**Kick-off: one rock crawler for a club driver**

We are building a single radio-controlled, four-wheel-drive rock crawler for a driver who competes on natural stone. He fits his own radio and repairs the car beside the course. Yearly volume: one.

**On the rock**
- Climb an 80 mm stone with one front wheel while the other three stay down.
- On command, hold its shape rigidly, level or fully twisted, with no power spent on holding.
- Straddle a stone 55 mm high and 120 mm wide when level.
- Start on a 45° slope. Top speed on the flat 0.6 to 1 m/s.
- Turn inside a 2.2 m circle.
- Pass a 320 mm gate with the wheels straight.
- Weigh at most 4.5 kg ready to run, and run 30 minutes on a pack.

**Abuse**
- Four times its own weight on the upper frame in a rollover, twice its weight on one wheel, its weight sideways on one tyre.
- Damp rock and grit, no fording.
- It must stop if the signal is lost.

**He already owns**
- 7.2 V, 3 Ah stick packs, 135 x 47 x 24 mm, changed without tools.
- Tyres of 128 x 51 mm for a 56 mm bead seat, swapped between wet and dry days.
- Spare wheels for the standard 12 mm hex.
- A three-channel transmitter.

Drive shafts must come out with hand tools.

**Money and shop**
Aim for €600 in materials and bought parts, with nothing for moulds or dies. We are a small sheet-metal and model-engineering shop. Our only fine gear hob is module 0.5, and our deburring tumbler takes nothing longer than 200 mm.

# The design

**Four tyres down, then none of them moving**

The 80 mm stone and the rigid hold pull against each other, so I settle them first. Sprung axles on links would follow the ground, but every spring would then have to be locked out to hold a wheel in the air. I leave springs out. The rear axle is rigid with the chassis, and the whole front axle rolls about a lengthwise pivot. That leaves one movement to lock.

With the tyres' middles 234 mm apart, 80 mm needs asin(80/234) = 20° of roll. I take 23° each way, which gives 234 x sin 23° = 91 mm. Two stubs on the chassis meet the front tub at that angle.

A pivot only behind the axle is simplest, but its bushes would stand close together. If one wheel strikes a rock with twice the car's weight, about 75 N at 117 mm from the centre, bushes 20 mm apart would each see 440 N. So I carry a hoop of 7.9 mm rod over the front axle to a second pivot at the nose. The bushes are then 97 mm apart and see 90 N. Both are bronze on 6 mm shoulder screws. The front one takes the thrust with 0.4 mm of end play; the rear one has 2.4 mm and floats, so welding errors don't bind the axle.

**The lock**

The front carries a little over half of 3.6 kg, say 19 N. Held up on one wheel and doubled for a bounce, that is 19 x 0.117 x 2, or about 4.5 N m. A servo holding the axle directly would need more than three times the 1.4 N m of a good standard one, and would draw current all the time. A pin 64 mm above the pivot sees only 4.5/0.064 = 70 N and needs no power.

The 3.9 mm pin slides lengthwise into one of three tabs on an arch over the front axle, at 0 and ±23°. The side tabs match the stops, so the pin catches with the axle resting on either one. A short guide stands 6 mm behind the tabs. Bending there is 70 x 7 / 5.8 = 84 MPa, well within the yield of stainless 304, about 210.

A spring pushes the pin in, and the servo only pulls it out, through a slotted link. If no hole lies ahead, the pin waits on the tab and the servo doesn't stall. With the axle leaning on the pin at 35 N, friction and spring ask for about 23 N; 0.5 N m on a 9 mm horn gives at least 55 N. The pull of 10 mm leaves the point 1 mm behind the tab. The holes are 5 mm, so a locked axle still rocks ±0.5°, or 1 mm at the wheel.

**Torque over a high belly**

The crown wheel needs a room of 17 mm radius. At hub height, 64 mm, its housing would hang below 47 mm and fail the 55 mm stone. Gear boxes at the hubs would lift the axle but cost four more gear pairs. I put the final drives at 97 mm and let jointed half shafts slope down 28° to the wheels. The lowest thing between the forks is then the axle beam, at 65 mm.

With 30° of steering the outer joint bends acos(cos 28° x cos 30°) = 40°; it is cut for 42°. At 31.5° the tie rod's foot meets the fork, before the joint binds. The price is a ripple in a steered wheel's speed.

At the 4.5 kg limit a 45° slope asks 44 x sin 45° x 0.064 = 2.0 N m at the wheels. One 540 motor of 85 turns gives 5,400 rpm free and 0.085 N m at stall. A motor on each axle would save the transfer case, but adds 170 g and a second purchase, so cost decides for one. The reduction is 92/15 x 52/20 x 38/13 = 46.6. That gives 0.78 m/s free, and the slope takes 0.050 N m from the motor with 85% efficiency.

Three steel gears in a split case bring the drive down to two centre shafts. Our hob fixes the module at 0.5. The bevel sets are bought, since we can't cut them. The axles have no differentials: a wheel in the air must not take the drive from the other.

Stalled into one wheel, a half shaft carries 3.4 N m. Its 3.6 mm shank sees 370 MPa. I estimate 1,300 MPa in the joint's fork, so the 42CrMo4 is hardened to 52 HRC there, for a yield of about 1,600. This is still to be tested. Cups are held by screw pins that a hex key removes.

**Steering**

The servo rides on the front axle, so roll doesn't steer the car. Sliding the front tyres on rock, up to 19 N at 25 mm from the kingpins, takes about 0.48 N m; 1.4 N m on a 19 mm horn gives 74 N, or 1.5 N m at the 21 mm arms. The arms point back and inward, which turns the outer wheel 22° when the inner turns 30°. If one front wheel takes the whole drive, its 53 N at 25 mm makes 1.3 N m. At full steering the inner wheel's arm has a lever of only 13 mm left, so there it can push the servo back: driving forward, only until the lever has grown again; in reverse, onto the fork's stop. This stays open: holding it there takes up to 53 x 25/13 x 0.019 = 1.9 N m, so a stronger servo must be found.

**Making one of each**

With no money for moulds, the frame is laser-cut stainless sheet, mostly 1.5 mm, folded, and bent rod, all TIG-welded. Mild steel would need paint, and rock strips paint. The main tub and side plates are too long for the tumbler, so a mill breaks their edges. Gear housings and knuckles are sintered PA12: a one-off in aluminium would be days of milling. Bearing seats, dowel holes and the axle housings' joint faces are sized afterwards. Each hub has two 695 bearings 10 mm apart. The car's weight from below and from the side loads the outer one with 35 x 16/10 + 35 x 64/10 = 280 N, against a rating of 430 N.

Rims are turned aluminium with a 56 mm seat and a 12 mm hex socket. Screwed rings clamp the beads, so tyres can be swapped; glue would end that.

**Leads, assembly, service**

The pack lies in a notch of the bulkhead and on a foam pad, between a toe and a stop, under a hook-and-loop strap. The steering servo's lead crosses to the chassis near the roll axis, where full swing lengthens its span only from 24 to 28 mm; I give it 36.

The front axle is built complete on the bench and hung on its two pivots. Then come the transfer case with motor, the centre shafts, the rear drive, the speed controller, and the upper cage with the lock, which is screwed on. Receiver, battery and wheels go in last. A half shaft comes out with its stub axle, after the wheel, its hex, two kingpin screws, the arm's screw and the knuckle. The centre shafts need the rear half shafts and the rear drive out first, and the front one the cage and the transfer case too.

**Check against the memo**

- 80 mm stone: met, 91 mm.
- Rigid hold: it needs no power and has ±0.5° of play; how far the rods behind the guide give under 4.5 N m is to be tested. Between two tabs the pin only drops into the gap, and holds loosely.
- Stone 55 x 120 mm: met, 65 mm over a width of 140. The fork ends beside the wheels hang lower.
- Gate: met, 285 mm.
- Mass: budget 3.6 kg; my sum by assemblies comes nearer 3.9. To be weighed.
- Speed: met by calculation, 0.78 m/s less a few per cent for rolling drag.
- 45° start: torque met; grip to be tested.
- Turning circle: 1.9 m by geometry, but the locked axles push the car wide. To be tested.
- 30 minutes: a steady 45° climb at 4.5 kg draws about 4.1 A, and servos perhaps 1 A. Of the 6 A that 3 Ah gives for half an hour, 0.9 A is left for the brake. To be tested.
- Rollover and wheel loads: hub bearings hold, even at 4.5 kg with 44 x 8 = 350 N of 430; the welded frame and the printed knuckles are to be tested.
- Damp and grit: bearing shields and grease are the only seals. To be tested.
- Signal loss: not met on a steep slope. The receiver has a failsafe, but the only brake is the controller's drag brake, and a shorted motor brakes only while it turns. At 45° the slope puts 2.0 x 0.85/46.6 = 0.036 N m on it, so the car creeps down at 0.036/0.085 x 0.78 = 0.33 m/s. Before release the drive needs a spring-applied brake that comes on when the signal is lost, and stops and holds the car, at some cost in weight and current. Its place, release and torque are still to be worked out: the motor has no free shaft end at the rear, all three channels are taken, and at the motor the brake must hold more than 2.0/46.6 = 0.043 N m if friction in the gears doesn't help. The model doesn't have this brake yet. To be tested on a slope.
- Packs: the seat is 135.3 mm long for a nominal 135, so his packs must be measured before the toe and stop are welded. Tyres, hex and transmitter: met, with a 56 mm seat, a 12 mm hex and three channels. Battery change without tools and shafts with hand tools: met.
- Cost: not costed; the parts list must be priced against the €600 before release. One motor, printed housings, bought bevels and no tooling serve it.

The tightest spot is the raised tyre at full swing and full steering, which I expect to pass the hoop by less than 2 mm. I check that first.

design.py (build123d, millimetres) builds the pieces and their assembly, and ends with product, the parts list, where each made piece names the folder of its shop programs. Its other words: bodies: what moves as one, the first standing still; joins: how the copies of a body hold; joints: a tree, each at 0 in the pose drawn; stops: copies that meet at the end of a range; loops: pins that close a linkage; couples: gears, screws, belts and cables; rolls: how it runs on the floor; springs: their two ends; cables: drawn only; order: each copy with the way it comes from, and how far; show: about six seconds of the product at work; along: threaded on before the wire is fixed; yearly: how many are made in a year; spec: the ratings, loads, sizes and flows of such a product; drives: what moves each axis. Part 1 of 4:

FILE: design.py
"""Home-made four-wheel-drive rock crawler with a swinging, lockable front axle. It faces -y; its left is +x."""
from functools import cache
from math import acos, atan, atan2, cos, degrees, hypot, pi, radians, sin, sqrt, tan

from build123d import *


# ---- Main axes
WHEELBASE = 335
HUB_Z = 64  # wheel axes, and so the tyres' radius
KINGPIN_X = 92
SWING_Z = 85  # lengthwise axis of the front axle
SWING = 23  # its travel each way; the lock's side holes lie at the same angle, so that it catches with the axle on either stop
DRIVE_Z = 97  # crown wheels and bevel pinions
STEER = (-35, 31)  # the steering servo's end points; either turns the inner wheel by 30
STEER_STOP = 31.5  # there the tie rod's foot meets the inner wheel's fork, before the wheel's joint binds

# ---- Stock: gauges of sheet and sizes of rod
THIN, SHEET, THICK, PLATE, SLAB, BLOCK = 1.21, 1.52, 1.9, 2.28, 4.76, 7.94  # inch gauges
BEND_K = 0.38  # every fold has an inside radius of one thickness
BAR, BOW, STAY = 7.938, 5, 4
BAR_R, BOW_R, STAY_R = 12, 10, 8  # centre-line radii of their bends
M3_HOLE, SERVO_HOLE = 3.4, 4.2
M3_WASHER, M5_WASHER = (3.2, 7, 0.5), (5.3, 10, 1)
TAP_PILOT = 2.3  # for 2.9 tapping screws
BREAK, RAMP = 0.3, 0.6  # edge break on turned pieces, the main tub and the side plates, and the length of the lead onto a bearing's seat

# ---- Tubs
FLOOR_Z = 72
FLOOR_TOP = FLOOR_Z + SHEET
FLOOR_HALF = 33
FLARE, FLARE_ANGLE = 29.5, 51
TUB_CORNER_R = 5
NOSE = 32.5  # each tub reaches this far past its axle
FRONT_TUB_END = 34
TONGUE = (-7, 14)  # the floor runs on to the tail plate, and tapers to lie between these x there
SHAFT_HOLE_D, SHAFT_HOLE_S = 14, 20.8  # way for a half shaft, and how far up the flare it lies

# ---- Swing pivots
PIVOT_D, PIVOT_THREAD = 6, 5  # shoulder and thread of both screws
NOSE_SHOULDER, TAIL_SHOULDER = 10, 12  # the front pivot takes the thrust; the rear one floats, and so takes up what welding shifts
BUSH_D, BUSH_L, BUSH_FLANGE_D, BUSH_FLANGE, BUSH_PLAY = 8, 8, 12, 1.6, 0.1
BUSH_STANDOFF = [(shoulder - BUSH_L + BUSH_FLANGE) / 2 for shoulder in (NOSE_SHOULDER, TAIL_SHOULDER)]  # from a pivot plate to the back of its bush's flange
BOSS_AF = 17.462
SLEEVE_D = 12.7
PIVOT_PLATE_HALF, PIVOT_PLATE_R = 11, 5
BULKHEAD_Y = 56
TAIL_Y, BOSS_Y = BULKHEAD_Y - BUSH_STANDOFF[1], -NOSE - BUSH_STANDOFF[0]
TUB_Y = BULKHEAD_Y + SHEET
BULKHEAD_SILL, BULKHEAD_HORN = 91.5, ((47, 112.04), (56, 112.04), (56, 104))
GROMMET_AT, GROMMET_HOLE, GROMMET_BORE, GROMMET_D, GROMMET_LIP = (22, 83.5), 10, 7, 14, 2  # for the steering servo's lead

# ---- Bent rods: corners of their centre lines; symmetric ones list their left half
HOOP = [(55.5, -39.5, SWING_Z + BOSS_AF / 2 + BAR / 2), (57, -11, 156), (51.5, 87, 99.7), (51.5, 102, 99.7)]  # between the arch and the raised, steered tyre
BEAM_Y = -16.75  # its ends lie against the forks' webs
BEAM = [(41, -35.1, 69), (63, BEAM_Y, 75), (80, BEAM_Y, 75)]
STOP_D = 5.5
STOP, STOP_FACES = [(44.7, -24.5, 113.7), (52.25, -25.5, 124.98)], (None, (1, 0, -0.026))
ARCH, ARCH_R = [(45.5, 28.5, 137.7), (49.5, 26, 96)], 14  # its shoulders are rounded to pass under the hoop
ARCH_STAY_TOP, ARCH_STAY_Y = (-46.8, 25.1, 124), 3
REAR_BRACE_PEAK, REAR_BRACE_END = (0, 226, 138), (222, 35)  # ends on the side plates are (y, s)
LOCK_Z = 149
GUIDE_D, GUIDE_Y = 6.35, (56, 107)
NOSE_GUIDE_D, NOSE_GUIDE_Y, BRACE_Y = 7.938, (32, 36.5), 34.5  # a short guide close behind the tabs takes the side load
GUIDE_BUSH = (4, 5.5, 4)  # its PTFE-lined bush: bore, outside and length
SPINE_Z = LOCK_Z - GUIDE_D / 2 - BOW / 2
# The front brace ends over the hoop, clear of it and of the raised tyre at full steering, so that the cage lifts off
FRONT_BRACE = [(38, BRACE_Y, LOCK_Z - NOSE_GUIDE_D / 2 - BOW / 2), (55, BRACE_Y, 138.5)]
SIDE_ROD_TOP, SIDE_ROD_LAP = (53, BRACE_Y + 2.9, 138.5), ((68, 27), (82, 27))
SPINE = [(0, BRACE_Y + BOW / 2, SPINE_Z), (0, 142, SPINE_Z), (0, 152, 135)]
RIGHT_STAY_END, RIGHT_STAY_LEG = (146, 34.5), [(-47, 146, 122), (-44.5, 146, 91.2)]
LEFT_STAY_END, LEFT_STAY_Y = (120, 35.5), 107.5
FRONT_STAY_BENDS = [(BOW / 2, 51, SPINE_Z), (13, 51, SPINE_Z), (28, 60.5, 133.5), (41, 60.5, 130.5)]  # along the cradle's edge, and from there square to the side rod
REAR_STAY = [((BOW + STAY) / 2, 97, SPINE_Z), ((BOW + STAY) / 2, 108, SPINE_Z), (9, 121.6, 132.8), (32, 121.6, 132.8)]

# ---- Side plates: y along, s up the slope from the tub's edge
SIDE_ANGLE = 64
SIDE_OUTLINE = [(106, 0.6), (284, 0.6), (296, 38.5), (77, 38.5), (66, 24), (103, 11)]
SIDE_CORNER_R = 2.5
SIDE_ORIGIN = 10  # the flat's origin lies this far up
SIDE_TAB_Y, SIDE_TAB_W, SIDE_TAB_L, SIDE_TAB_HOLE = 264, 14, 13, 7.5
EAR_HOLE = (96, 19)
EAR_OUTLINE = [(90, 7.8), (102, 7.8), (102, 24), (90, 24)]

# ---- Forks and knuckles, measured from the joint's centre: x outward, y toward the middle of the vehicle
FORK_T, FORK_HALF, FORK_WEB = PLATE, 14.5, 10.5  # thickness, and inside faces; gauge and waist bear the car's weight from the side
FORK_TOP, FORK_BOTTOM, FORK_OUT, FORK_WAIST, FORK_LUG_R, FORK_TAIL_R = -21, -15, 2, -4, 6, 5
# The knuckle has 0.3 to each lug and the bushes' flanges 0.7, so the weight rests on the knuckle's top and never pulls on an insert.
KING_BUSH_D, KING_BUSH_L, KING_FLANGE_D, KING_FLANGE = 5.5, 3.3, 8, 0.5
KNUCKLE_HALF, KNUCKLE_BOSS_R, KNUCKLE_R, KNUCKLE_ROOM = 14.2, 5, 8.8, 6.7
KING_INSERT, PLATE_INSERT = (5, 6), (4, 4)  # heat-set, M4 and M3: the hole that each is melted into, and its length
ARM_END, ARM_T, ARM_R = (-11, 21), 5.2, 4.5
ARM_PIN_D, ARM_PIN_L, ARM_HOLE = 5, 6, 5.1
ARM_SHIM = (5.1, 10, FORK_HALF - KNUCKLE_HALF)  # between a rear knuckle's arm and the fork's tail
TIE_Y, TIE_Z = -10.5, 119.5
TIE_FOOT = (KINGPIN_X + ARM_END[0], ARM_END[1], HUB_Z + KNUCKLE_HALF + (ARM_PIN_L - ARM_T) / 2)
TIE_ROD = [(43, TIE_Y, TIE_Z), (*TIE_FOOT[:2], 97), TIE_FOOT]
TIE_TAP = 10

# ---- Bearings, joints and shafts
SHAFT_D, SHOULDER_D = 5, 6.8
BEARING_D, BEARING_W, INNER_RING_D, LIP_D, LIP = 11, 5, 6.9, 9.4, 0.8  # bearing 685, static rating 280 N
HUB_BEARING_D, HUB_BEARING_W, HUB_RING_D, HUB_LIP_D = 13, 4, 7.6, 11.2  # bearing 695, 430 N; the car's weight from below and from the side puts 280 N on it
PINION_BEARING_D, PINION_RING_D, PINION_LIP_D = 16, 8.5, 13.6  # bearing 625, 670 N, behind each bevel pinion; the stalled motor puts 470 N on it
HUB_SEAT_D = HUB_BEARING_D - 0.03  # reamed in the knuckles, so that the nylon grips the bearings
DOWEL_D, DOWEL_L, DOWEL_DEPTH, DOWEL_TIGHT, DOWEL_SLIP = 3, 8, 4.3, 2.98, 3.02  # two line up the halves of each gear housing
DOWEL_DRILL = (2.8, 5)
SEAT_D, SLIP_D = 5.005, 4.97  # k5 under the bearings, which are pushed on by hand; and where cups, hexes and the spur slide on
PIN_D, PIN_L, PIN_SLOT = 2, 12, 2.2
PIN_FIT, PIN_SLIP = 1.98, 2.03  # pins are pressed only into the jointed shafts, on the bench; all others slide in by hand
SCREW_PIN_D, SCREW_PIN_L = 1.98, 11  # the M3 screw pins of cups and bells
BALL_D, SOCKET_D, CUP_D = 8, 8.12, 12
CUP_NOSE, CUP_PIN, CUP_SOCKET, CUP_BALL, CUP_L, CUP_SHAFT = 1.2, 4, 8, 13, 17.2, 7.5  # from its bearing
CUP_SLOT_END, CUP_MOUTH = 9.2, 1  # centre of the slots' round ends; chamfer of the socket
HALF_SHAFT_D, CENTRE_SHAFT_D = 3.6, 4
BALL_FLAT, NECK_FILLET = 3.5, 1  # from a ball's centre to its end face; the radius behind it
BARREL_HOLE, BARREL_D, BARREL_L, BARREL_PIN_HOLE, FORK_SLOT = 4, 3.95, 6.8, 2.1, 2.1  # inside the pin-and-barrel joint
JOINT_ANGLE = 42  # the most that it bends
BELL_MOUTH, BELL_CONE, BELL_FLOOR, BELL_END = -3.2, -1.8, 4.3, 6
HUB_BEARINGS = (7, 17)
HUB_END = HUB_BEARINGS[1] + HUB_BEARING_W
STUB_PIN, STUB_THREAD, STUB_END = 22.6, 28, 37.5
HEX_AF, HEX_FLATS, HEX_D, HEX_START, HEX_END = 12, 11.92, 13.8, 21.2, 27  # standard 12 mm wheel hex, with full corners
HEX_PIN_L = 10

# ---- Final drives, measured from the crown wheel's axis
BEVEL_MODULE, BEVEL_TEETH, CROWN_TEETH, BEVEL_FACE, BEVEL_SHIFT = 0.8, 13, 38, 5, 0.3
CROWN_BACK, CROWN_WEB, CROWN_BORE, CROWN_SCREW_R, CROWN_SCREWS = 7.8, 2.4, 8, 6.5, 4
SPOOL_FLANGE_D, SPOOL_FLANGE = 18, 2.4
# The bevels' mesh is set by moving a shim from one end of the spool, or of the pinion's shaft, to the other; the cups stand off their bearings to leave room for it.
SPOOL_BEARING, SHIM_D, SHIM_T, CUP_GAP = 11.5, 7, 0.2, 0.3
SEAT_PLAY = 0.1  # at each end of a bearing in a printed seat
SEAT_RELIEF = (1.4, 0.3)  # width and depth of the groove beside a lip, in which the ball mill runs out
PINION_BEARINGS = (16.5, 25.3)
OUTPUT_X = SPOOL_BEARING + BEARING_W
INPUT_Y = PINION_BEARINGS[1] + BEARING_W
CUP_X, CUP_Y = OUTPUT_X + CUP_GAP, INPUT_Y + CUP_GAP
HOUSING_HALF, HOUSING_FRONT, HOUSING_R, HOUSING_BOSS_R, CROWN_ROOM = 15.5, -22, 19.5, 10, 17
HOUSING_DEPTH = DRIVE_Z - FLOOR_TOP
HOUSING_FEET, FOOT_R, FOOT_H = [(x, y) for x in (-19, 19) for y in (-26, 28)], 4, 9
COLUMN_X, COLUMN_Y, COLUMN_R, COLUMN_SEAT = 11, (-18.5, 27), 3.8, 6
HOUSING_DOWELS, DOWEL_BOSS_R, DOWEL_BOSS_H = [(5.5, -14), (-12, 20.5)], 3.3, 7.5
NOSE_BOSS_R, NOSE_BOSS, NOSE_RECESS_D = 7, 2, 7  # a ring on the swing axis; the nose screw's tip stands in it
CROSS_BAR_HALF, CROSS_BAR_Z, CROSS_BAR_HOLE = 22, (8, 14), 18
TOP_LUG_X, TOP_LUG_Y, TOP_LUG_Z = 7, 8, 25

# ---- Motor and transfer case: places are (x, z)
MODULE = 0.5  # the nearest hob to the 48 pitch of model cars
PINION_TEETH, SPUR_TEETH, TOP_TEETH, IDLER_TEETH, OUTPUT_TEETH = 15, 92, 20, 31, 52
BACKLASH = 0.05
SPUR_SHIFT = 0.3  # taken off the spur and given to the pinion
TOP_AT, OUTPUT_AT, MOTOR_BEARING = (-5, 122), (6.5, 91.5), 217
MOTOR_D, MOTOR_L, MOTOR_BELL, MOTOR_PILOT, MOTOR_SHAFT, MOTOR_HOLES = 36, 50, 7, 13, 3.175, 25  # standard 540 face
BRUSH_R, BRUSH_ANGLE = 11, 113
PINION_START, PINION_HUB, PINION_END, PINION_HUB_D = 3.3, 9.3, 14.3, 9.5  # from the motor's face
MOTOR_PLATE_Y, MESH_ADJUST = 186, 1.2
MOTOR_Y = MOTOR_PLATE_Y + PLATE
SPUR_Y, SPUR_W, SPUR_HUB_D, SPUR_HUB = 179.5, 4.5, 13, 3.5
SPUR_HOLES, SPUR_HOLE_R, SPUR_HOLE_D, SPUR_RIM_D, SPUR_DISH = 8, 13, 4, 39, 1
SPUR_PIN_Y, SPUR_POCKET, TOP_SHAFT_END = 186.4, (11, 0.85), 173.5  # length and corner radius of the pin's pocket
SPACER_D, SPACER_L = 6, 6
CASE_Y, GEAR_W, GEAR_GAP = 209, 10, 1  # the case's joint face
CASE_HALF = GEAR_W / 2 + GEAR_GAP + BEARING_W  # to the bearings' outer faces
CASE_WALL, CASE_CLEAR = 2, 0.6
CASE_SCREWS, CASE_BOSS_R = [(-14.5, 127), (6.5, 126), (24, 103)], 4.5
CASE_DOWELS = [(-5, 77.5), (16, 108.5)]
CASE_NUT, CASE_NUT_AF = 2, 5.7  # depth of the M3 nuts behind the joint face, and width of their pockets, which keep 1.2 of wall at the corners
CASE_FEET, CASE_FOOT_Y, CASE_FOOT_H = (-9.5, 22.5), 6.5, 10.5

# ---- Wheels, measured along the axle from the tyre's middle
TYRE_X, TYRE_PITCHES = 117, 14
BEAD_D, BEAD_T = 56, 2.5  # standard 2.2 inch seat
BEAD_SQUEEZE, FOAM_D, FOAM_T = 0.3, 114, 16  # two foam rings fill each tyre
FOAM_HOLES, FOAM_HOLE_D = 12, 16  # they soften the tyre, so that it wraps round a stone
RIM_HALF, RIM_BORE, RIM_LIP_D, RIM_LIP, RIM_BAND, RIM_WELL_D = 19, 47.5, 62, 2, 9.5, 51
RIM_WEB, RIM_HUB_D, RIM_HEX_DEPTH, HEX_CORNER_R, RIM_AXLE_HOLE = 4, 18, 4, 1.7, 4.1
HEX_RELIEF_D, HEX_RELIEF_R = 2, 6.1  # a hole in each corner of the socket clears the corner of the standard wheel hex
RIM_HOLES, RIM_HOLE_R, RIM_HOLE_D, RIM_PINHOLE_R, RIM_PINHOLE_D = 8, 16.5, 10.5, 10.5, 1.6
RIM_STEP_D, RIM_STEP, RIM_DISH = 45, 7, 12  # the outer dish: depth of its step, and of its floor
RIM_COLLAR_D, RIM_COLLAR, RIM_NUT_SEAT_D = 16, 3, 12  # the collar that stands round the nut
RIB_GAP, RIB_CUTTER = 7, 3.175  # a rib stands under each ring screw; the cutter stops so many degrees short of it
RING_D, RING_SCREWS, RING_SCREW_R, RING_TAP = 65, 6, 26, 6
OUTER_RING_BORE, INNER_RING_BORE = 46.9, 43
TYRE_SEAM = (0.8, 0.6)  # width and height of the mould's seam round the tread
CARCASS = [(20.5, 34), (23.8, 46), (20.4, 55.8), (12, 59.7), (0, 60.5)]  # (along, radius)
TREAD = [(20.6, 36), (25.3, 47), (22.4, 58), (13, 63), (0, HUB_Z)]
LINING = [(17.5, 34), (21.6, 46), (18.4, 54.5), (11.5, 57.7), (0, 58.5)]

# ---- Servos: standard case, from the output's axis and the underside of the lugs
SERVO_L, SERVO_W, SERVO_UP, SERVO_DOWN, SERVO_LUGS, SERVO_LUG_T = 40.3, 20, 10, 26.6, 53.6, 2.5
SERVO_MIDDLE, SERVO_HOLES = 10, (48, 10)
SERVO_COLLAR, HORN_TOP, HORN_T = 11.6, 16.6, 3
SERVO_BOOT, SERVO_BOOT_Z = (2.5, 4, 2.4), -24.5  # the lead's strain relief: length, width and height
STEER_SERVO, STEER_HORN = (28, 17, 115), 19
LOCK_SERVO, LOCK_HORN, LOCK_HORN_ANGLE, UNLOCK = (25.5, 101, 134), 9, 228, -74
TOP_PLATE = [(-15, 22), (-6, 22), (-6, 19.5), (6, 19.5), (6, 22), (16.5, 22), (16.5, 47.7), (38, 47.7), (38, 54.8), (12, 54.8), (-15, 29.5)]
BRACKET_ANGLE, BRACKET_CORNER_X, BRACKET_TAB, BRACKET_Y, BRACKET_SPREAD, BRACKET_LEG = 55, 38.2, 10, (-1.5, 6.5), 11, 5
BRACKET_REACH = 22.6  # from its fold to the tub
CRADLE_HALF, CRADLE_NOTCH = (28.5, 13.5), (3, 4.4)  # the notch lets the servo's lead through
BALL_STUD_D, BALL_STUD_NECK, BALL_END_D, BALL_END_T, BALL_END_L = 5.8, 4.3, 8.6, 4, 13
BALL_STUD_THREAD = 8
TIE_LUG_X, TIE_LUG_Z, TIE_LUG_W = -22, 129.5, 8
TURNBUCKLE_D, TURNBUCKLE_HUB_D, TURNBUCKLE_HUB, TURNBUCKLE_THREAD = 4.6, 6.35, 6, 7
TOMMY_HOLE = 1.6

# ---- Swing lock
# A spring in the guide pushes the pin in, and the servo only pulls it out: where no hole lies ahead, the pin waits on the tab and the link slides on.
LOCK_STROKE = 12
LOCK_PIN_D, LOCK_PIN_Y, LOCK_POINT, LOCK_HOLE = 3.9, (17, 64), 6, 5
GUIDE_BORE, GUIDE_DEPTH, GUIDE_CORE, GUIDE_PLUG = 4.1, 26, 3.4, 4  # beyond the pin's bore the guide holds the spring, and an M4 set screw closes it
SPRING_D, SPRING_WIRE, SPRING_COILS, SPRING_FREE = 3.2, 0.4, 44, 48.5  # 2.2 N locked, 4.5 N and 610 MPa drawn back
TAB_Y = ARCH[0][1] - BOW / 2
MIDDLE_TAB, SIDE_TAB = (15, 6, 3), (13, 4.5, 6.5)  # width, height above the hole, and radius of the outer corner, which passes under the hoop
TAB_BELOW, TAB_R = 2.5, 3
PIN_LUG_D, PIN_LUG_H, PIN_LUG_Y = 7, 4, 40
LINK_BEND, LINK_FLAT, LINK_HOLE, LINK_EYE = (8, 72), 9, 4.2, 4.5
LINK_SLOT = 10  # lost motion at the pin's end

# ---- Battery and radio
CELL_D, CELL_PITCH, BATTERY_L, BATTERY_CAP = 24, 23, 135, 12
BATTERY_Y, BATTERY_TILT, PAD_T = 37.5, 110, 3
LOW_CELL = (-23, FLOOR_TOP + PAD_T + CELL_D / 2)
PAD_Y, PAD_L, PAD_W = 149, 40, 14
TRIM_T, TRIM_LIP = 0.8, 1.7  # rubber channel between the bulkhead's edge and the cells
STRAP_Y, STRAP_W, STRAP_T = 108, 18, 1.2
STRAP_BAR_L, STRAP_BAR_W, STRAP_BAR_RISE = 38, 6, 3.4  # it bridges the tub's fold, and the strap passes under it
TOE_W, TOE_H, TOE_PLAY = 18, 18, 0.3  # the pack's front stop
BATTERY_STOP_X, BATTERY_STOP_Z = -12, 93
TAPE, TAPE_T = (24, 32), 1
SHELF_X, SHELF_Y, SHELF_L, SHELF_Z = 14, 155, 34, 89.6
CONTROLLER, CONTROLLER_AT, SINK = (33, 41, 12), (29.5, 155), (28, 32, 15.5)
BRIDGE_X, BRIDGE_Y, BRIDGE_L, BRIDGE_Z = (-10, 30), 266, 38, 105.5
RECEIVER, RECEIVER_AT = (33, 46, 14.5), (23, 261)
SOCKET_OUTSIDE_D, SOCKET_H, SOCKET_DEPTH, SOCKET_SCREW = 9.525, 16, 8, 12.5  # the aerial's
SOCKET_THROAT, SOCKET_WAY = 2.5, 4  # the wire comes in from the side at this height, and rises through the throat into the tube
AERIAL_D, AERIAL_R, AERIAL = 3.2, 60, [(24.5, 352.5, FLOOR_TOP + SOCKET_H - SOCKET_DEPTH), (24.5, 352.5, 116), (81, 352.5, 267)]
PLUG, PLUG_AT = (13, 28, 9), (-53, 108, 127)
CAPACITOR_D, CAPACITOR_L, CAPACITOR_AT = 10, 17, (-10, 163, 142)
SWITCH, SWITCH_AT = (12, 9, 11), (-8, 2)  # on the receiver's lid
POWER_D, MOTOR_LEAD_D, WIRE_D = 4, 3.5, 1.2
LEAD_TIE_AT, POWER_TIE_AT = (26, 187, 146), (-6, 162.5, 131.5)

LOW = (Align.CENTER, Align.CENTER, Align.MIN)
HIGH = (Align.CENTER, Align.CENTER, Align.MAX)
X, Y, Z = Vector(1, 0, 0), Vector(0, 1, 0), Vector(0, 0, 1)


# ---- Geometry worked out from the sizes
def polar(radius, angle, centre=(0, 0)):
    return centre[0] + radius * cos(radians(angle)), centre[1] + radius * sin(radians(angle))


def bearing_to(a, b):
    return degrees(atan2(b[1] - a[1], b[0] - a[0]))


def centres(teeth_a, teeth_b):
    return MODULE * (teeth_a + teeth_b) / 2


def meshed(phase, teeth, at, other_teeth, other_at):
    """Angle of the first tooth of a gear that meshes with one whose first tooth stands at phase."""
    way = bearing_to(at, other_at)
    return way + 180 - (phase - way) * teeth / other_teeth + 180 / other_teeth


def on_flare(s, depth=0.0):
    """(x, z) of the left flare, s up its outside and depth in from there."""
    return polar(depth, FLARE_ANGLE + 90, polar(s, FLARE_ANGLE, (FLOOR_HALF, FLOOR_Z)))


def flare_inside_x(z):
    x0, z0 = on_flare(0, SHEET)
    return x0 + (z - z0) / tan(radians(FLARE_ANGLE))


def on_side(y, s, depth=0.0):
    """A point of the left side plate, s up its slope and depth in from its inner face."""
    x, z = polar(SHEET + depth, SIDE_ANGLE + 90, polar(s, SIDE_ANGLE, on_flare(FLARE, SHEET)))
    return x, y, z


def slope(angle):
    """The direction in (x, z) at an angle."""
    return Vector(cos(radians(angle)), 0, sin(radians(angle)))


def across(half):
    """A symmetric centre line from its left half."""
    return [(-x, y, z) for x, y, z in half[::-1] if x] + list(half)


def flipped(points):
    return [(-x, *rest) for x, *rest in points]


def at(origin, z_dir, x_dir=None):
    return Plane(origin, x_dir=x_dir, z_dir=z_dir).location


def lengthwise(place, y, turn=0.0):
    """Frame at (x, z) and y whose z points forward; seen from the front, its x is turned by turn."""
    return at((place[0], y, place[1]), -Y, X) * Rot(0, 0, turn)


span, near, far = hypot(OUTPUT_AT[0] - TOP_AT[0], OUTPUT_AT[1] - TOP_AT[1]), centres(TOP_TEETH, IDLER_TEETH), centres(IDLER_TEETH, OUTPUT_TEETH)
IDLER_AT = polar(near, bearing_to(TOP_AT, OUTPUT_AT) + degrees(acos((span**2 + near**2 - far**2) / (2 * span * near))), TOP_AT)
MOTOR_AT = polar(centres(PINION_TEETH, SPUR_TEETH), MOTOR_BEARING, TOP_AT)
MOTOR_SCREWS = [polar(MOTOR_HOLES / 2, MOTOR_BEARING + turn, MOTOR_AT) for turn in (-90, 90)]
IDLER_PHASE = meshed(90, OUTPUT_TEETH, OUTPUT_AT, IDLER_TEETH, IDLER_AT)
TOP_PHASE = meshed(IDLER_PHASE, IDLER_TEETH, IDLER_AT, TOP_TEETH, TOP_AT)
PINION_PHASE = meshed(TOP_PHASE, SPUR_TEETH, TOP_AT, PINION_TEETH, MOTOR_AT)

INNER_BALL_X = CUP_X + CUP_BALL
HALF_SHAFT_L = hypot(KINGPIN_X - INNER_BALL_X, DRIVE_Z - HUB_Z)
FRONT_BALLS = (Vector(OUTPUT_AT[0], CASE_Y - CASE_HALF - CUP_BALL, OUTPUT_AT[1]), Vector(0, CUP_Y + CUP_BALL, DRIVE_Z))
REAR_BALLS = (Vector(OUTPUT_AT[0], CASE_Y + CASE_HALF + CUP_BALL, OUTPUT_AT[1]), Vector(0, WHEELBASE - CUP_Y - CUP_BALL, DRIVE_Z))
FRONT_SHAFT_L, REAR_SHAFT_L = ((b - a).length for a, b in (FRONT_BALLS, REAR_BALLS))

REAR_BRACE = [REAR_BRACE_PEAK, on_side(*REAR_BRACE_END, -SHEET)]
RIGHT_STAY = [*flipped([on_side(*RIGHT_STAY_END, -SHEET)]), *RIGHT_STAY_LEG]
SIDE_ROD = [SIDE_ROD_TOP, *[on_side(*point, STAY / 2) for point in SIDE_ROD_LAP]]
SIDE_ROD_WAY = (Vector(SIDE_ROD[1]) - Vector(SIDE_ROD_TOP)).normalized()
FRONT_STAY_REACH = (reach := Vector(SIDE_ROD_TOP) - Vector(FRONT_STAY_BENDS[-1])) - SIDE_ROD_WAY * reach.dot(SIDE_ROD_WAY)
FRONT_STAY = [*FRONT_STAY_BENDS, tuple(Vector(FRONT_STAY_BENDS[-1]) + FRONT_STAY_REACH - FRONT_STAY_REACH.normalized() * STAY / 2)]
LEFT_STAY, LEFT_STAY_FACES = [on_side(*LEFT_STAY_END), (LOCK_SERVO[0] + CRADLE_HALF[1], LEFT_STAY_Y, LOCK_SERVO[2] - SLAB / 2)], (slope(SIDE_ANGLE + 90), X)
TUB_EDGE = on_flare(FLARE, SHEET / 2)
ARCH_STAY, ARCH_STAY_FACES = [(-TUB_EDGE[0], ARCH_STAY_Y, TUB_EDGE[1]), ARCH_STAY_TOP], (slope(180 - FLARE_ANGLE), Y)

HIGH_CELL = polar(CELL_PITCH, BATTERY_TILT, LOW_CELL)
PACK_MIDDLE = Location(polar(CELL_PITCH / 2, BATTERY_TILT, LOW_CELL), BATTERY_TILT)
STRAP_BAR = Location(polar(STRAP_BAR_RISE, 90 - FLARE_ANGLE / 2, (-flare_inside_x(FLOOR_TOP), FLOOR_TOP)), -FLARE_ANGLE / 2)  # the middle of its underside, in (x, z)
SERVO_SCREWS = [(SERVO_MIDDLE + i * SERVO_HOLES[0] / 2, j * SERVO_HOLES[1] / 2) for i in (1, -1) for j in (1, -1)]
STEER_SCREWS = [(STEER_SERVO[0] - j, STEER_SERVO[1] + i) for i, j in SERVO_SCREWS]
HORN_BALL = Vector(STEER_SERVO) + (0, -STEER_HORN, HORN_TOP - HORN_T - BALL_STUD_NECK)
TIE_BALL = Vector(TIE_LUG_X, TIE_Y + THICK + BALL_STUD_NECK, TIE_LUG_Z)
TURNBUCKLE_L = (TIE_BALL - HORN_BALL).length - 2 * BALL_END_L
LUG_TOP = LOCK_SERVO[2] + HORN_TOP
LINK_Z = LUG_TOP + 3.2 + 0.1 + 0.2 * STAY  # over an M4 jam nut
LINK_ENDS = ((LOCK_PIN_D / 2 + PIN_LUG_D / 2, PIN_LUG_Y), polar(LOCK_HORN, LOCK_HORN_ANGLE, LOCK_SERVO))
LINK = [(*polar(LINK_EYE, bearing_to(LINK_BEND, end), end), LINK_Z) for end in LINK_ENDS]
LINK.insert(1, (*LINK_BEND, LINK_Z))
LINK_WAY = bearing_to(LINK_ENDS[0], LINK_BEND)  # of its slot
SPRING_L = GUIDE_Y[1] - GUIDE_PLUG - LOCK_PIN_Y[1]
TAB_HOLES = [polar(LOCK_Z - SWING_Z, 90 + turn, (0, SWING_Z)) for turn in (-SWING, 0, SWING)]
RIM_SEAT = KINGPIN_X + HEX_END - TYRE_X  # where the hex bears in the rim


# ---- Ways of building that many pieces share
def setback(angle, t):
    return 2 * t * tan(radians(angle) / 2)


def allowance(angle, t):
    return radians(angle) * t * (1 + BEND_K)


def on_flat(corner, s, angle, t):
    """Where a point s along the outside of a flange lies in the flat; corner is the fold's outer corner."""
    return corner + (s - 2 * setback(angle, t) + allowance(angle, t)) * (1 if corner > 0 else -1)


def folded(flat, t, folds=()):
    """Sheet of thickness t, folded up about lines along y. folds: (x of the outer corner, angle), one each side of x = 0."""
    def strip(x0, x1):
        return (flat & Face.make_rect(abs(x1 - x0), 2000, Plane(((x0 + x1) / 2, 0, 0)))).faces()

    starts = {1 if x > 0 else -1: (x - setback(angle, t) * (1 if x > 0 else -1), angle) for x, angle in folds}
    with BuildPart() as sheet:
        extrude(strip(starts.get(-1, (-1000,))[0], starts.get(1, (1000,))[0]), t, dir=Z)
        for side, (start, angle) in starts.items():
            end, hinge = start + side * allowance(angle, t), Axis((start, 0, 2 * t), (0, -side, 0))
            for zone in strip(start, end):
                box = zone.bounding_box()
                revolve(Face.make_rect(box.size.Y, t, Plane((start, box.center().Y, t / 2), x_dir=Y, z_dir=X)), hinge, angle)
            for flange in strip(end, side * 1000):
                add(Solid.extrude(flange, Z * t).translate((start - end, 0, 0)).rotate(hinge, angle))
    return sheet.part


def outline(points, radius=0.0):
    """A sketch of a polygon with its corners rounded."""
    area = sum(a[0] * b[1] - a[1] * b[0] for a, b in zip(points, [*points[1:], points[0]]))
    with BuildSketch() as sketch:
        Polygon(*(points if area > 0 else points[::-1]), align=None)
        if radius:
            fillet(sketch.vertices(), radius)
    return sketch.sketch


def bent(points, d, radius=0.0):
    """Round rod along a line with bends of one radius."""
    with BuildPart() as rod:
        with BuildLine() as path:
            FilletPolyline(*points, radius=radius) if len(points) > 2 else Line(*points)
        with BuildSketch(Plane(points[0], z_dir=Vector(points[1]) - Vector(points[0]))):
            Circle(d / 2)
        sweep(path=path.wire(), is_frenet=False)
    return rod.part


def stepped(start, *steps, edge=BREAK, bore=False):
    """(radius, z) along a shaft or bore of steps (diameter, z of its end), with the sharp edges broken."""
    points, sign = [], -1 if bore else 1
    for k, (d, end) in enumerate(steps):
        r, z = d / 2, steps[k - 1][1] if k else start
        before, after = (sign * (r - steps[n][0] / 2) if 0 <= n < len(steps) else 9 for n in (k - 1, k + 1))
        points += [(r - sign * edge, z), (r, z + edge)] if before > 2.5 * edge > 0 else [(r, z + RAMP * (-0.1 < before < 0))]
        points += [(r, end - edge), (r - sign * edge, end)] if after > 2.5 * edge > 0 else [(r, end - RAMP * (-0.1 < after < 0))]
    return points


def turned(outside, bore=()):
    """A solid of revolution about z from (radius, z) lists that both run upward."""
    inside = list(bore) or [(0, outside[0][1]), (0, outside[-1][1])]
    with BuildPart() as body:
        with BuildSketch(Plane.XZ):
            add(outline([*outside, *inside[::-1]]))
        revolve(axis=Axis.Z)
    return body.part


def pin_hole(z, d=PIN_SLIP):
    """A hole along y through the axis, cut from the part being built."""
    with Locations((0, 0, z)):
        Cylinder(d / 2, 3 * CUP_D, rotation=(90, 0, 0), mode=Mode.SUBTRACT)


def dowel_holes(places, d, way):
    """Drilled and reamed from a joint face at z = 0, and cut from the part being built."""
    with Locations(*[at((*place, 0), way * Z) for place in places]):
        Cylinder(d / 2, DOWEL_DEPTH, align=LOW, mode=Mode.SUBTRACT)
        Cylinder(DOWEL_DRILL[0] / 2, DOWEL_DRILL[1], align=LOW, mode=Mode.SUBTRACT)


def flank(teeth, module, shift=0.0):
    """(radius, half angle in degrees) along a 20 degree involute tooth, from root to tip."""
    pitch, involute = module * teeth / 2, lambda a: tan(a) - a
    base, root, tip = pitch * cos(radians(20)), pitch - (1.25 - shift) * module, pitch + (1 + shift) * module
    half = (module * (pi / 2 + 2 * shift * tan(radians(20))) - BACKLASH) / (2 * pitch) + involute(radians(20))
    return [(r, degrees(half - involute(acos(min(base / r, 1))))) for r in (root, (max(base, root) + tip) / 2 - 0.1 * module, tip)]


def gear_outline(teeth, shift=0.0):
    """A spur gear's sketch; its first tooth points along x."""
    ((root, half), *upper), step = flank(teeth, MODULE, shift), 360 / teeth
    side = [(root + 0.2 * MODULE, half), *upper]
    with BuildSketch() as gear:
        with BuildLine():
            for turn in (k * step for k in range(teeth)):
                up, down = [polar(r, turn - a) for r, a in side], [polar(r, turn + a) for r, a in side[::-1]]
                ThreePointArc(*up)
                Line(up[-1], down[0])
                ThreePointArc(*down)
                ThreePointArc(down[-1], polar(root, turn + step / 2), polar(side[0][0], turn + step - half))
        make_face()
    return gear.sketch


def tip_d(teeth, shift=0.0):
    return MODULE * (teeth + 2 + 2 * shift)


# ---- Tubs and what is welded to them
TUB_FOLDS = [(-FLOOR_HALF, FLARE_ANGLE), (FLOOR_HALF, FLARE_ANGLE)]


def flare_flat(s):
    return on_flat(FLOOR_HALF, s, FLARE_ANGLE, SHEET)


def tub_blank(y0, y1):
    """A tub's flat round an axle at y = 0, with the holes for its half shafts and its final drive's feet."""
    with BuildSketch() as blank:
        with Locations((0, (y0 + y1) / 2)):
            RectangleRounded(2 * flare_flat(FLARE), y1 - y0, TUB_CORNER_R)
        with Locations((flare_flat(SHAFT_HOLE_S), 0), (-flare_flat(SHAFT_HOLE_S), 0)):
            Circle(SHAFT_HOLE_D / 2, mode=Mode.SUBTRACT)
        with Locations(*HOUSING_FEET):
            Circle(M3_HOLE / 2, mode=Mode.SUBTRACT)
    return blank.sketch


def flat_main_tub():
    with BuildSketch() as flat:
        with Locations(Location((0, WHEELBASE), 180)):
            add(tub_blank(-NOSE, WHEELBASE - TUB_Y))
        with Locations((0, TUB_Y + TUB_CORNER_R / 2)):
            Rectangle(2 * flare_flat(FLARE), TUB_CORNER_R)  # square against the bulkhead
        with Locations(*[(x, CASE_Y + way * CASE_FOOT_Y) for x in CASE_FEET for way in (1, -1)], *[(side * flare_flat(FLARE - SIDE_TAB_HOLE), SIDE_TAB_Y) for side in (1, -1)]):
            Circle(M3_HOLE / 2, mode=Mode.SUBTRACT)
    return flat.sketch


def make_main_tub():
    return folded(flat_main_tub(), SHEET, TUB_FOLDS)


def flat_front_tub():
    with BuildSketch() as flat:
        add(tub_blank(-NOSE, FRONT_TUB_END))
        add(outline([(TONGUE[0], FRONT_TUB_END), (2 * TONGUE[1], FRONT_TUB_END), (TONGUE[1], TAIL_Y), (TONGUE[0], TAIL_Y)]))
    return flat.sketch


def make_front_tub():
    return folded(flat_front_tub(), SHEET, TUB_FOLDS)


BULKHEAD_LEFT = [(FLOOR_HALF, FLOOR_Z), on_flare(FLARE), *BULKHEAD_HORN[::-1], (FLOOR_HALF, BULKHEAD_SILL)]
BULKHEAD_OUTLINE = BULKHEAD_LEFT + flipped(BULKHEAD_LEFT)[::-1]


def flat_bulkhead():
    """Closes the main tub, carries the rear pivot and the hoop's legs, and seats the battery. Drawn in (x, z)."""
    with BuildSketch() as flat:
        add(outline(BULKHEAD_OUTLINE))
        with Locations(PACK_MIDDLE):
            SlotCenterToCenter(CELL_PITCH, CELL_D + 2 * TRIM_T, mode=Mode.SUBTRACT)
        with Locations((0, SWING_Z)):
            Circle(BUSH_D / 2, mode=Mode.SUBTRACT)
        with Locations(GROMMET_AT):
            Circle(GROMMET_HOLE / 2, mode=Mode.SUBTRACT)
    return flat.sketch


def make_bulkhead():
    return folded(flat_bulkhead(), SHEET)


def flat_battery_stop():
    heel = flare_inside_x(FLOOR_TOP + 1)
    return outline([(BATTERY_STOP_X, FLOOR_TOP), (BATTERY_STOP_X, BATTERY_STOP_Z), (-flare_inside_x(BATTERY_STOP_Z), BATTERY_STOP_Z), (-heel, FLOOR_TOP + 1),
                    (2 - heel, FLOOR_TOP)])


def make_battery_stop():
    return folded(flat_battery_stop(), SHEET)


TOE_FOLDS = [(BULKHEAD_Y - BATTERY_Y + TOE_PLAY + SHEET, 90)]


def flat_battery_toe():
    """Reaches forward from the bulkhead under the pack, and turns up in front of it: it keeps the pack out of the swinging axle."""
    tip = on_flat(TOE_FOLDS[0][0], TOE_H, 90, SHEET)
    with BuildSketch() as flat:
        Rectangle(tip, TOE_W, align=(Align.MIN, Align.CENTER))
        fillet(flat.vertices().group_by(Axis.X)[-1], 3)
    return flat.sketch


def make_battery_toe():
    return folded(flat_battery_toe(), SHEET, TOE_FOLDS)


def flat_strap_bar():
    """Its wide ends are welded to floor and flare; the strap runs round its waist, inside the tub."""
    half = STRAP_BAR_RISE / tan(radians(FLARE_ANGLE / 2))
    with BuildSketch() as flat:
        Rectangle(2 * half, STRAP_BAR_L)
        with GridLocations(STRAP_BAR_W + 2 * half, 0, 2, 1):
            RectangleRounded(2 * half, STRAP_W + 3, 1, mode=Mode.SUBTRACT)
    return flat.sketch


def make_strap_bar():
    return folded(flat_strap_bar(), SHEET)


def flat_pivot_plate(right):
    """Stands on the front tub's floor; its origin is on the swing axis, and the hole is tapped M5."""
    foot = FLOOR_TOP - SWING_Z
    with BuildSketch() as flat:
        with BuildLine():
            Polyline(polar(PIVOT_PLATE_R, 160), (right, foot), (PIVOT_PLATE_HALF, foot), polar(PIVOT_PLATE_R, 20))
            ThreePointArc(polar(PIVOT_PLATE_R, 20), (0, PIVOT_PLATE_R), polar(PIVOT_PLATE_R, 160))
        make_face()
        Circle(PIVOT_THREAD / 2, mode=Mode.SUBTRACT)
    return flat.sketch


def make_nose_plate():
    return folded(flat_pivot_plate(-PIVOT_PLATE_HALF), BLOCK)


def make_tail_plate():
    return folded(flat_pivot_plate(TONGUE[0]), BLOCK)  # cut back to pass the battery


def make_pivot_boss():
    corner = BOSS_AF / cos(radians(30)) / 2
    with BuildPart() as boss:
        with BuildSketch():
            RegularPolygon(corner, 6)
        extrude(amount=BUSH_L)
        add(turned(BOSS_OUTSIDE, BOSS_BORE), mode=Mode.INTERSECT)
    return boss.part


BOSS_OUTSIDE = [(BOSS_AF / 2 - 0.2, 0), (BOSS_AF / 2 + 1.5, 1), (BOSS_AF / 2 + 1.5, BUSH_L - 1), (BOSS_AF / 2 - 0.2, BUSH_L)]
BOSS_BORE = stepped(0, (BUSH_D, BUSH_L), bore=True)
SLEEVE_OUTSIDE = stepped(0, (SLEEVE_D, BUSH_L - SHEET))
SLEEVE_BORE = stepped(0, (BUSH_D, BUSH_L - SHEET), bore=True)
BUSH_OUTSIDE = stepped(-BUSH_FLANGE, (BUSH_FLANGE_D, 0), (BUSH_D + 0.03, BUSH_L))
BUSH_BORE = stepped(-BUSH_FLANGE, (PIVOT_D + BUSH_PLAY, BUSH_L), bore=True)


def make_pivot_sleeve():
    return turned(SLEEVE_OUTSIDE, SLEEVE_BORE)


@cache
def make_pivot_bush():
    return turned(BUSH_OUTSIDE, BUSH_BORE)


AERIAL_SOCKET_OUTSIDE = stepped(0, (SOCKET_OUTSIDE_D, SOCKET_H), edge=0.2)
SOCKET_BORE = AERIAL_D + 0.1
AERIAL_SOCKET_BORE = stepped(0, (SOCKET_THROAT, SOCKET_H - SOCKET_DEPTH), (SOCKET_BORE, SOCKET_H), edge=0)


def make_aerial_socket():
    with BuildPart() as socket:
        add(turned(AERIAL_SOCKET_OUTSIDE, AERIAL_SOCKET_BORE))
        with Locations(at((0, 0, SOCKET_SCREW), Y)):
            Cylinder(3 / 2, SOCKET_OUTSIDE_D, align=LOW, mode=Mode.SUBTRACT)  # tapped M3
        with Locations(at((0, 0, SOCKET_WAY), X)):
            Cylinder(SOCKET_BORE / 2, SOCKET_OUTSIDE_D, align=LOW, mode=Mode.SUBTRACT)  # takes the wire's sleeve
    return socket.part


def make_hoop():
    return bent(across(HOOP), BAR, BAR_R)


@cache
def make_beam():
    return bent(across(BEAM), BAR, BAR_R)


def along(points, faces):
    """Frame of a sawn rod: z runs along it, and x toward the lean of its second cut."""
    way = Vector(points[1]) - Vector(points[0])
    return at(points[0], way, way.cross(Vector(faces[1])).cross(way))


def saw_cuts(points, faces):
    """(z, normal) of both ends in that frame; an end is cut to the face that it is welded to, or square."""
    frame, cuts = Plane(along(points, faces)), []
    for z, face in zip((0, (Vector(points[1]) - Vector(points[0])).length), faces):
        normal = Vector([Vector(face).dot(axis) for axis in (frame.x_dir, frame.y_dir, frame.z_dir)]) if face else Z
        cuts.append((z, normal / normal.Z))
    return cuts


def straight(points, faces, d):
    cuts = saw_cuts(points, faces)
    with BuildPart() as rod:
        with Locations((0, 0, -2 * d)):
            Cylinder(d / 2, cuts[1][0] + 4 * d, align=LOW)
        for (z, normal), keep in zip(cuts, (Keep.TOP, Keep.BOTTOM)):
            split(bisect_by=Plane((0, 0, z), z_dir=normal), keep=keep)
    return rod.part


def make_swing_stop():
    return straight(STOP, STOP_FACES, STOP_D)


FORK_FOLDS = [(-FORK_HALF - FORK_T, 90), (FORK_HALF + FORK_T, 90)]
FORK_PIN = on_flat(FORK_HALF + FORK_T, FORK_WEB + FORK_T, 90, FORK_T)  # the kingpin holes in the flat
FORK_STOP = FORK_PIN + polar(hypot(*ARM_END), bearing_to((0, 0), ARM_END) + STEER_STOP)[1] - BAR / 2  # the edge that the tie rod's foot meets


def flat_fork(side, rear):
    """x runs up the web and over the top lug, y along the axle. A front fork's top lug stops the steering; a rear fork's tail holds the knuckle's arm straight."""
    web, lug, tail = FORK_HALF - 2 * FORK_T, FORK_PIN - FORK_LUG_R, (FORK_PIN + ARM_END[1], ARM_END[0])
    if rear:
        top = [(tail[0], tail[1] - FORK_TAIL_R), (tail[0] + 2, tail[1] + FORK_TAIL_R - 0.5)]
    else:
        top = [(FORK_STOP, FORK_TOP), (FORK_STOP, FORK_TOP + 4), (FORK_PIN + FORK_LUG_R, 0)]
    with BuildSketch() as flat:
        add(outline([(-FORK_PIN - FORK_LUG_R, 0), (-FORK_PIN - FORK_LUG_R + 3, FORK_BOTTOM), (-web, FORK_BOTTOM), (web - 6, FORK_TOP), (lug + 2, FORK_TOP), *top,
                     (FORK_PIN + 2, FORK_OUT + 3.6), (lug + 0.4, FORK_OUT), (web, FORK_OUT), (web - 3, FORK_WAIST), (3 - web, FORK_WAIST), (-web, FORK_OUT), (-lug - 0.4, FORK_OUT),
                     (-FORK_PIN, FORK_OUT)]))
        with Locations((FORK_PIN, 0), (-FORK_PIN, 0)):
            Circle(FORK_LUG_R)
            Circle(KING_BUSH_D / 2, mode=Mode.SUBTRACT)
        with Locations(tail if rear else (FORK_PIN + 1, FORK_TOP + 5)):
            Circle(FORK_TAIL_R if rear else 3)
            Circle((ARM_HOLE if rear else 3) / 2, mode=Mode.SUBTRACT)
        if side < 0:
            mirror(about=Plane.XZ, mode=Mode.REPLACE)
    return flat.sketch


def make_front_left_fork():
    return folded(flat_fork(1, False), FORK_T, FORK_FOLDS)


def make_front_right_fork():
    return folded(flat_fork(-1, False), FORK_T, FORK_FOLDS)


def make_rear_left_fork():
    return folded(flat_fork(-1, True), FORK_T, FORK_FOLDS)


def make_rear_right_fork():
    return folded(flat_fork(1, True), FORK_T, FORK_FOLDS)


# Shelf and bridge are drawn lying on their tops, legs up.
SHELF_W = flare_inside_x(SHELF_Z - THIN) - SHELF_X
SHELF_FOLDS = [(SHELF_W / 2, 90)]
BRIDGE_HALF = (BRIDGE_X[1] - BRIDGE_X[0]) / 2
BRIDGE_FOLDS = [(-BRIDGE_HALF, 90), (BRIDGE_HALF, 90)]


def flat_shelf():
    leg = on_flat(SHELF_W / 2, SHELF_Z - FLOOR_TOP, 90, THIN)
    return outline([(-SHELF_W / 2, -SHELF_L / 2), (leg, -SHELF_L / 2), (leg, SHELF_L / 2), (-SHELF_W / 2, SHELF_L / 2)])


def make_controller_shelf():
    return folded(flat_shelf(), THIN, SHELF_FOLDS)


def flat_bridge():
    with BuildSketch() as flat:
        Rectangle(2 * on_flat(BRIDGE_HALF, BRIDGE_Z - FLOOR_TOP, 90, THIN), BRIDGE_L)
    return flat.sketch


def make_receiver_bridge():
    return folded(flat_bridge(), THIN, BRIDGE_FOLDS)


# ---- Cage: side plates, braces and the lock's carriers, welded as one and screwed to the tub
SIDE_FOLDS = [(-SIDE_ORIGIN, SIDE_ANGLE - FLARE_ANGLE)]


def side_flat(points, side=1):
    return [(s - SIDE_ORIGIN, side * y) for y, s in points]


def flat_side_plate(side):
    tab = on_flat(-SIDE_ORIGIN, SIDE_TAB_L, SIDE_FOLDS[0][1], SHEET)
    with BuildSketch() as flat:
        add(outline(side_flat(SIDE_OUTLINE, side), SIDE_CORNER_R))
        with Locations((tab / 2, side * SIDE_TAB_Y)):
            RectangleRounded(-tab, SIDE_TAB_W, 2)
        with Locations(*side_flat([EAR_HOLE], side), (on_flat(-SIDE_ORIGIN, SIDE_TAB_HOLE, SIDE_FOLDS[0][1], SHEET), side * SIDE_TAB_Y)):
            Circle(M3_HOLE / 2, mode=Mode.SUBTRACT)
        for (y, s), lean in [(REAR_BRACE_END, 17), (RIGHT_STAY_END, 40)][:1 + (side < 0)]:  # the rods pass at a slant, and are plug-welded
            shift = SHEET / 2 * tan(radians(lean))
            with Locations(*side_flat([(y, s - shift)], side)):
                SlotOverall(STAY / cos(radians(lean)) + 2 * shift + 0.3, STAY + 0.2, mode=Mode.SUBTRACT)
    return flat.sketch


def make_left_side_plate():
    return folded(flat_side_plate(1), SHEET, SIDE_FOLDS)


def make_right_side_plate():
    return folded(flat_side_plate(-1), SHEET, SIDE_FOLDS)


def flat_ear():
    with BuildSketch() as flat:
        add(outline(side_flat(EAR_OUTLINE), 1))
        with Locations(*side_flat([EAR_HOLE])):
            Circle(M3_HOLE / 2, mode=Mode.SUBTRACT)
    return flat.sketch


def make_hoop_ear():
    return folded(flat_ear(), SHEET)


def make_rear_brace():
    return bent(across(REAR_BRACE), STAY, STAY_R)


def make_front_brace():
    return bent(across(FRONT_BRACE), BOW, BOW_R)


def knee(points):
    """The plane of a rod with one bend, which serves on either side."""
    a, b, c = map(Vector, points)
    return Plane(b, x_dir=c - b, z_dir=(c - b).cross(a - b))


SIDE_ROD_FLAT = [knee(SIDE_ROD).to_local_coords(Vector(point)) for point in SIDE_ROD]

def make_side_rod():
    return bent(SIDE_ROD_FLAT, STAY, STAY_R)


def make_spine():
    return bent(SPINE, BOW, BOW_R)


def make_right_stay():
    return bent(RIGHT_STAY, STAY, STAY_R)


def make_left_stay():
    return straight(LEFT_STAY, LEFT_STAY_FACES, STAY)


def make_front_stay():
    return bent(FRONT_STAY, STAY, STAY_R)


def make_rear_stay():
    return bent(REAR_STAY, STAY, STAY_R)


def flat_cradle():
    """Carries the lock servo by its lugs, in four M4 holes."""
    with BuildSketch() as flat:
        with Locations((SERVO_MIDDLE, 0)):
            RectangleRounded(2 * CRADLE_HALF[0], 2 * CRADLE_HALF[1], 2)
            RectangleRounded(SERVO_L + 0.5, SERVO_W + 0.5, 0.5, mode=Mode.SUBTRACT)
        with Locations((SERVO_MIDDLE - SERVO_L / 2, 0)):
            RectangleRounded(2 * CRADLE_NOTCH[0], CRADLE_NOTCH[1], 0.5, mode=Mode.SUBTRACT)
        with Locations(*SERVO_SCREWS):
            Circle(4 / 2, mode=Mode.SUBTRACT)
    return flat.sketch


def make_servo_cradle():
    return folded(flat_cradle(), SLAB)


# ---- Swing lock
LOCK_PIN_L = LOCK_PIN_Y[1] - LOCK_PIN_Y[0]
LOCK_PIN_OUTSIDE = [(LOCK_PIN_D / 2 - BREAK, 0), (LOCK_PIN_D / 2, BREAK), (LOCK_PIN_D / 2, LOCK_PIN_L - LOCK_POINT), (0.3, LOCK_PIN_L)]
PIN_LUG_OUTSIDE = stepped(0, (PIN_LUG_D, PIN_LUG_H))


GUIDE_L, NOSE_GUIDE_L = GUIDE_Y[1] - GUIDE_Y[0], NOSE_GUIDE_Y[1] - NOSE_GUIDE_Y[0]
GUIDE_OUTSIDE = stepped(0, (GUIDE_D, GUIDE_L), edge=0.2)
GUIDE_INSIDE = [*stepped(0, (4, GUIDE_PLUG + 1), (GUIDE_CORE, GUIDE_L - GUIDE_DEPTH), edge=0),
                (GUIDE_BORE / 2, GUIDE_L - GUIDE_DEPTH), (GUIDE_BORE / 2, GUIDE_L - 0.2), (GUIDE_BORE / 2 + 0.2, GUIDE_L)]
NOSE_GUIDE_OUTSIDE, NOSE_GUIDE_BORE = stepped(0, (NOSE_GUIDE_D, NOSE_GUIDE_L), edge=0.2), stepped(0, (GUIDE_BUSH[1], NOSE_GUIDE_L), edge=0.2, bore=True)


def make_lock_guide():
    """Its rear end, at z = 0, is tapped M4."""
    return turned(GUIDE_OUTSIDE, GUIDE_INSIDE)


def make_nose_guide():
    return turned(NOSE_GUIDE_OUTSIDE, NOSE_GUIDE_BORE)


def make_lock_spring():
    return washer(SPRING_D - 2 * SPRING_WIRE, SPRING_D, SPRING_L)


def make_lock_pin():
    return turned(LOCK_PIN_OUTSIDE)


def make_pin_lug():
    return turned(PIN_LUG_OUTSIDE, stepped(0, (4, PIN_LUG_H), edge=0))  # tapped M4


LINK_FLATS = (LINK_FLAT + LINK_SLOT, LINK_FLAT)


def make_lock_link():
    """Both ends are hammered flat; the horn's is drilled, and the pin's is slotted."""
    with BuildPart() as link:
        add(bent(LINK, STAY, STAY_R))
        for tip, length in zip((LINK[0], LINK[-1]), LINK_FLATS):
            end = Plane(tip, x_dir=Z, z_dir=Vector(LINK[1]) - Vector(tip))
            with Locations(end):
                Cylinder(STAY, length + 1.2 * STAY, align=LOW, mode=Mode.SUBTRACT)
            with BuildSketch(end.offset(length)) as blade:
                SlotOverall(1.96 * STAY, 0.4 * STAY, rotation=90)
            with BuildSketch(end.offset(length + 1.2 * STAY)):
                Circle(STAY / 2)
            loft()
            extrude(blade.sketch, -length)
        with BuildSketch(Plane.XY.offset(LINK_Z)):
            with Locations(polar(LINK_SLOT / 2, LINK_WAY, LINK_ENDS[0])):
                SlotCenterToCenter(LINK_SLOT, LINK_HOLE, rotation=LINK_WAY)
            with Locations(LINK_ENDS[1]):
                Circle(LINK_HOLE / 2)
        extrude(amount=STAY, both=True, mode=Mode.SUBTRACT)
    return link.part


def make_lock_arch():
    return bent(across(ARCH), BOW, ARCH_R)


def make_arch_stay():
    return straight(ARCH_STAY, ARCH_STAY_FACES, STAY)


def flat_tab(hole, width, above, corner):
    """Its origin is the hole for the lock pin; its foot laps the arch."""
    foot = ARCH[0][2] - TAB_BELOW - hole[1]
    with BuildSketch() as flat:
        with Locations((0, (foot + above) / 2)):
            Rectangle(width, above - foot)
        *others, outer = flat.vertices().sort_by(Axis((0, 0, 0), X + Y))
        fillet(others, TAB_R)
        fillet(flat.vertices().sort_by_distance(outer)[0], corner)
        Circle(LOCK_HOLE / 2, mode=Mode.SUBTRACT)
    return flat.sketch


def make_middle_tab():
    return folded(flat_tab(TAB_HOLES[1], *MIDDLE_TAB), THICK)


def make_side_tab():
    return folded(flat_tab(TAB_HOLES[0], *SIDE_TAB), THICK)


# ---- Steering
def make_tie_rod():
    with BuildPart() as rod:
        add(bent(across(TIE_ROD), BAR, BAR_R))
        with Locations(TIE_FOOT, *flipped([TIE_FOOT])):
            Cylinder(4 / 2, TIE_TAP, align=LOW, mode=Mode.SUBTRACT)  # tapped M4
            Cylinder(3.3 / 2, TIE_TAP + 2.5, align=LOW, mode=Mode.SUBTRACT)
    return rod.part


def flat_tie_lug():
    foot = TIE_Z + BAR / 2 - TIE_LUG_Z
    with BuildSketch() as flat:
        Circle(TIE_LUG_W / 2)
        add(outline([(-TIE_LUG_W / 2 - 1.5, foot), (TIE_LUG_W / 2 + 1.5, foot), (TIE_LUG_W / 2, 0), (-TIE_LUG_W / 2, 0)]))
        Circle(3.1 / 2, mode=Mode.SUBTRACT)
    return flat.sketch


def make_tie_lug():
    return folded(flat_tie_lug(), THICK)


def flat_top_plate():
    """Screwed to the front housing; the steering servo's rear lug is bolted to it."""
    with BuildSketch() as flat:
        add(outline(TOP_PLATE, 1))
        with Locations((COLUMN_X, COLUMN_Y[1]), (-COLUMN_X, COLUMN_Y[1])):
            Circle(M3_HOLE / 2, mode=Mode.SUBTRACT)
        with Locations(*STEER_SCREWS[:2]):
            Circle(SERVO_HOLE / 2, mode=Mode.SUBTRACT)
    return flat.sketch


def make_top_plate():
    return folded(flat_top_plate(), THICK)


# The servo's front bracket is drawn lying on its tab, with its origin at the M3 hole; its legs straddle the half shaft.
BRACKET_AT = (*STEER_SCREWS[3], STEER_SERVO[2])
BRACKET_FOLDS = [(BRACKET_CORNER_X - BRACKET_AT[0], BRACKET_ANGLE)]


def flat_servo_bracket():
    corner = BRACKET_FOLDS[0][0]
    neck, crotch, foot = (on_flat(corner, s, BRACKET_ANGLE, THICK) for s in (6, 11, BRACKET_REACH))
    y0, y1 = (BRACKET_AT[1] - y for y in BRACKET_Y[::-1])
    middle, outer, inner = (y0 + y1) / 2, BRACKET_SPREAD + BRACKET_LEG / 2, BRACKET_SPREAD - BRACKET_LEG / 2
    with BuildSketch() as flat:
        add(outline([(corner - BRACKET_TAB, y0), (neck, y0), (foot, middle - outer), (foot, middle - inner), (crotch, middle), (foot, middle + inner), (foot, middle + outer),
                     (neck, y1), (corner - BRACKET_TAB, y1)], 0.6))
        Circle(M3_HOLE / 2, mode=Mode.SUBTRACT)
    return flat.sketch


def make_servo_bracket():
    return folded(flat_servo_bracket(), THICK, BRACKET_FOLDS)
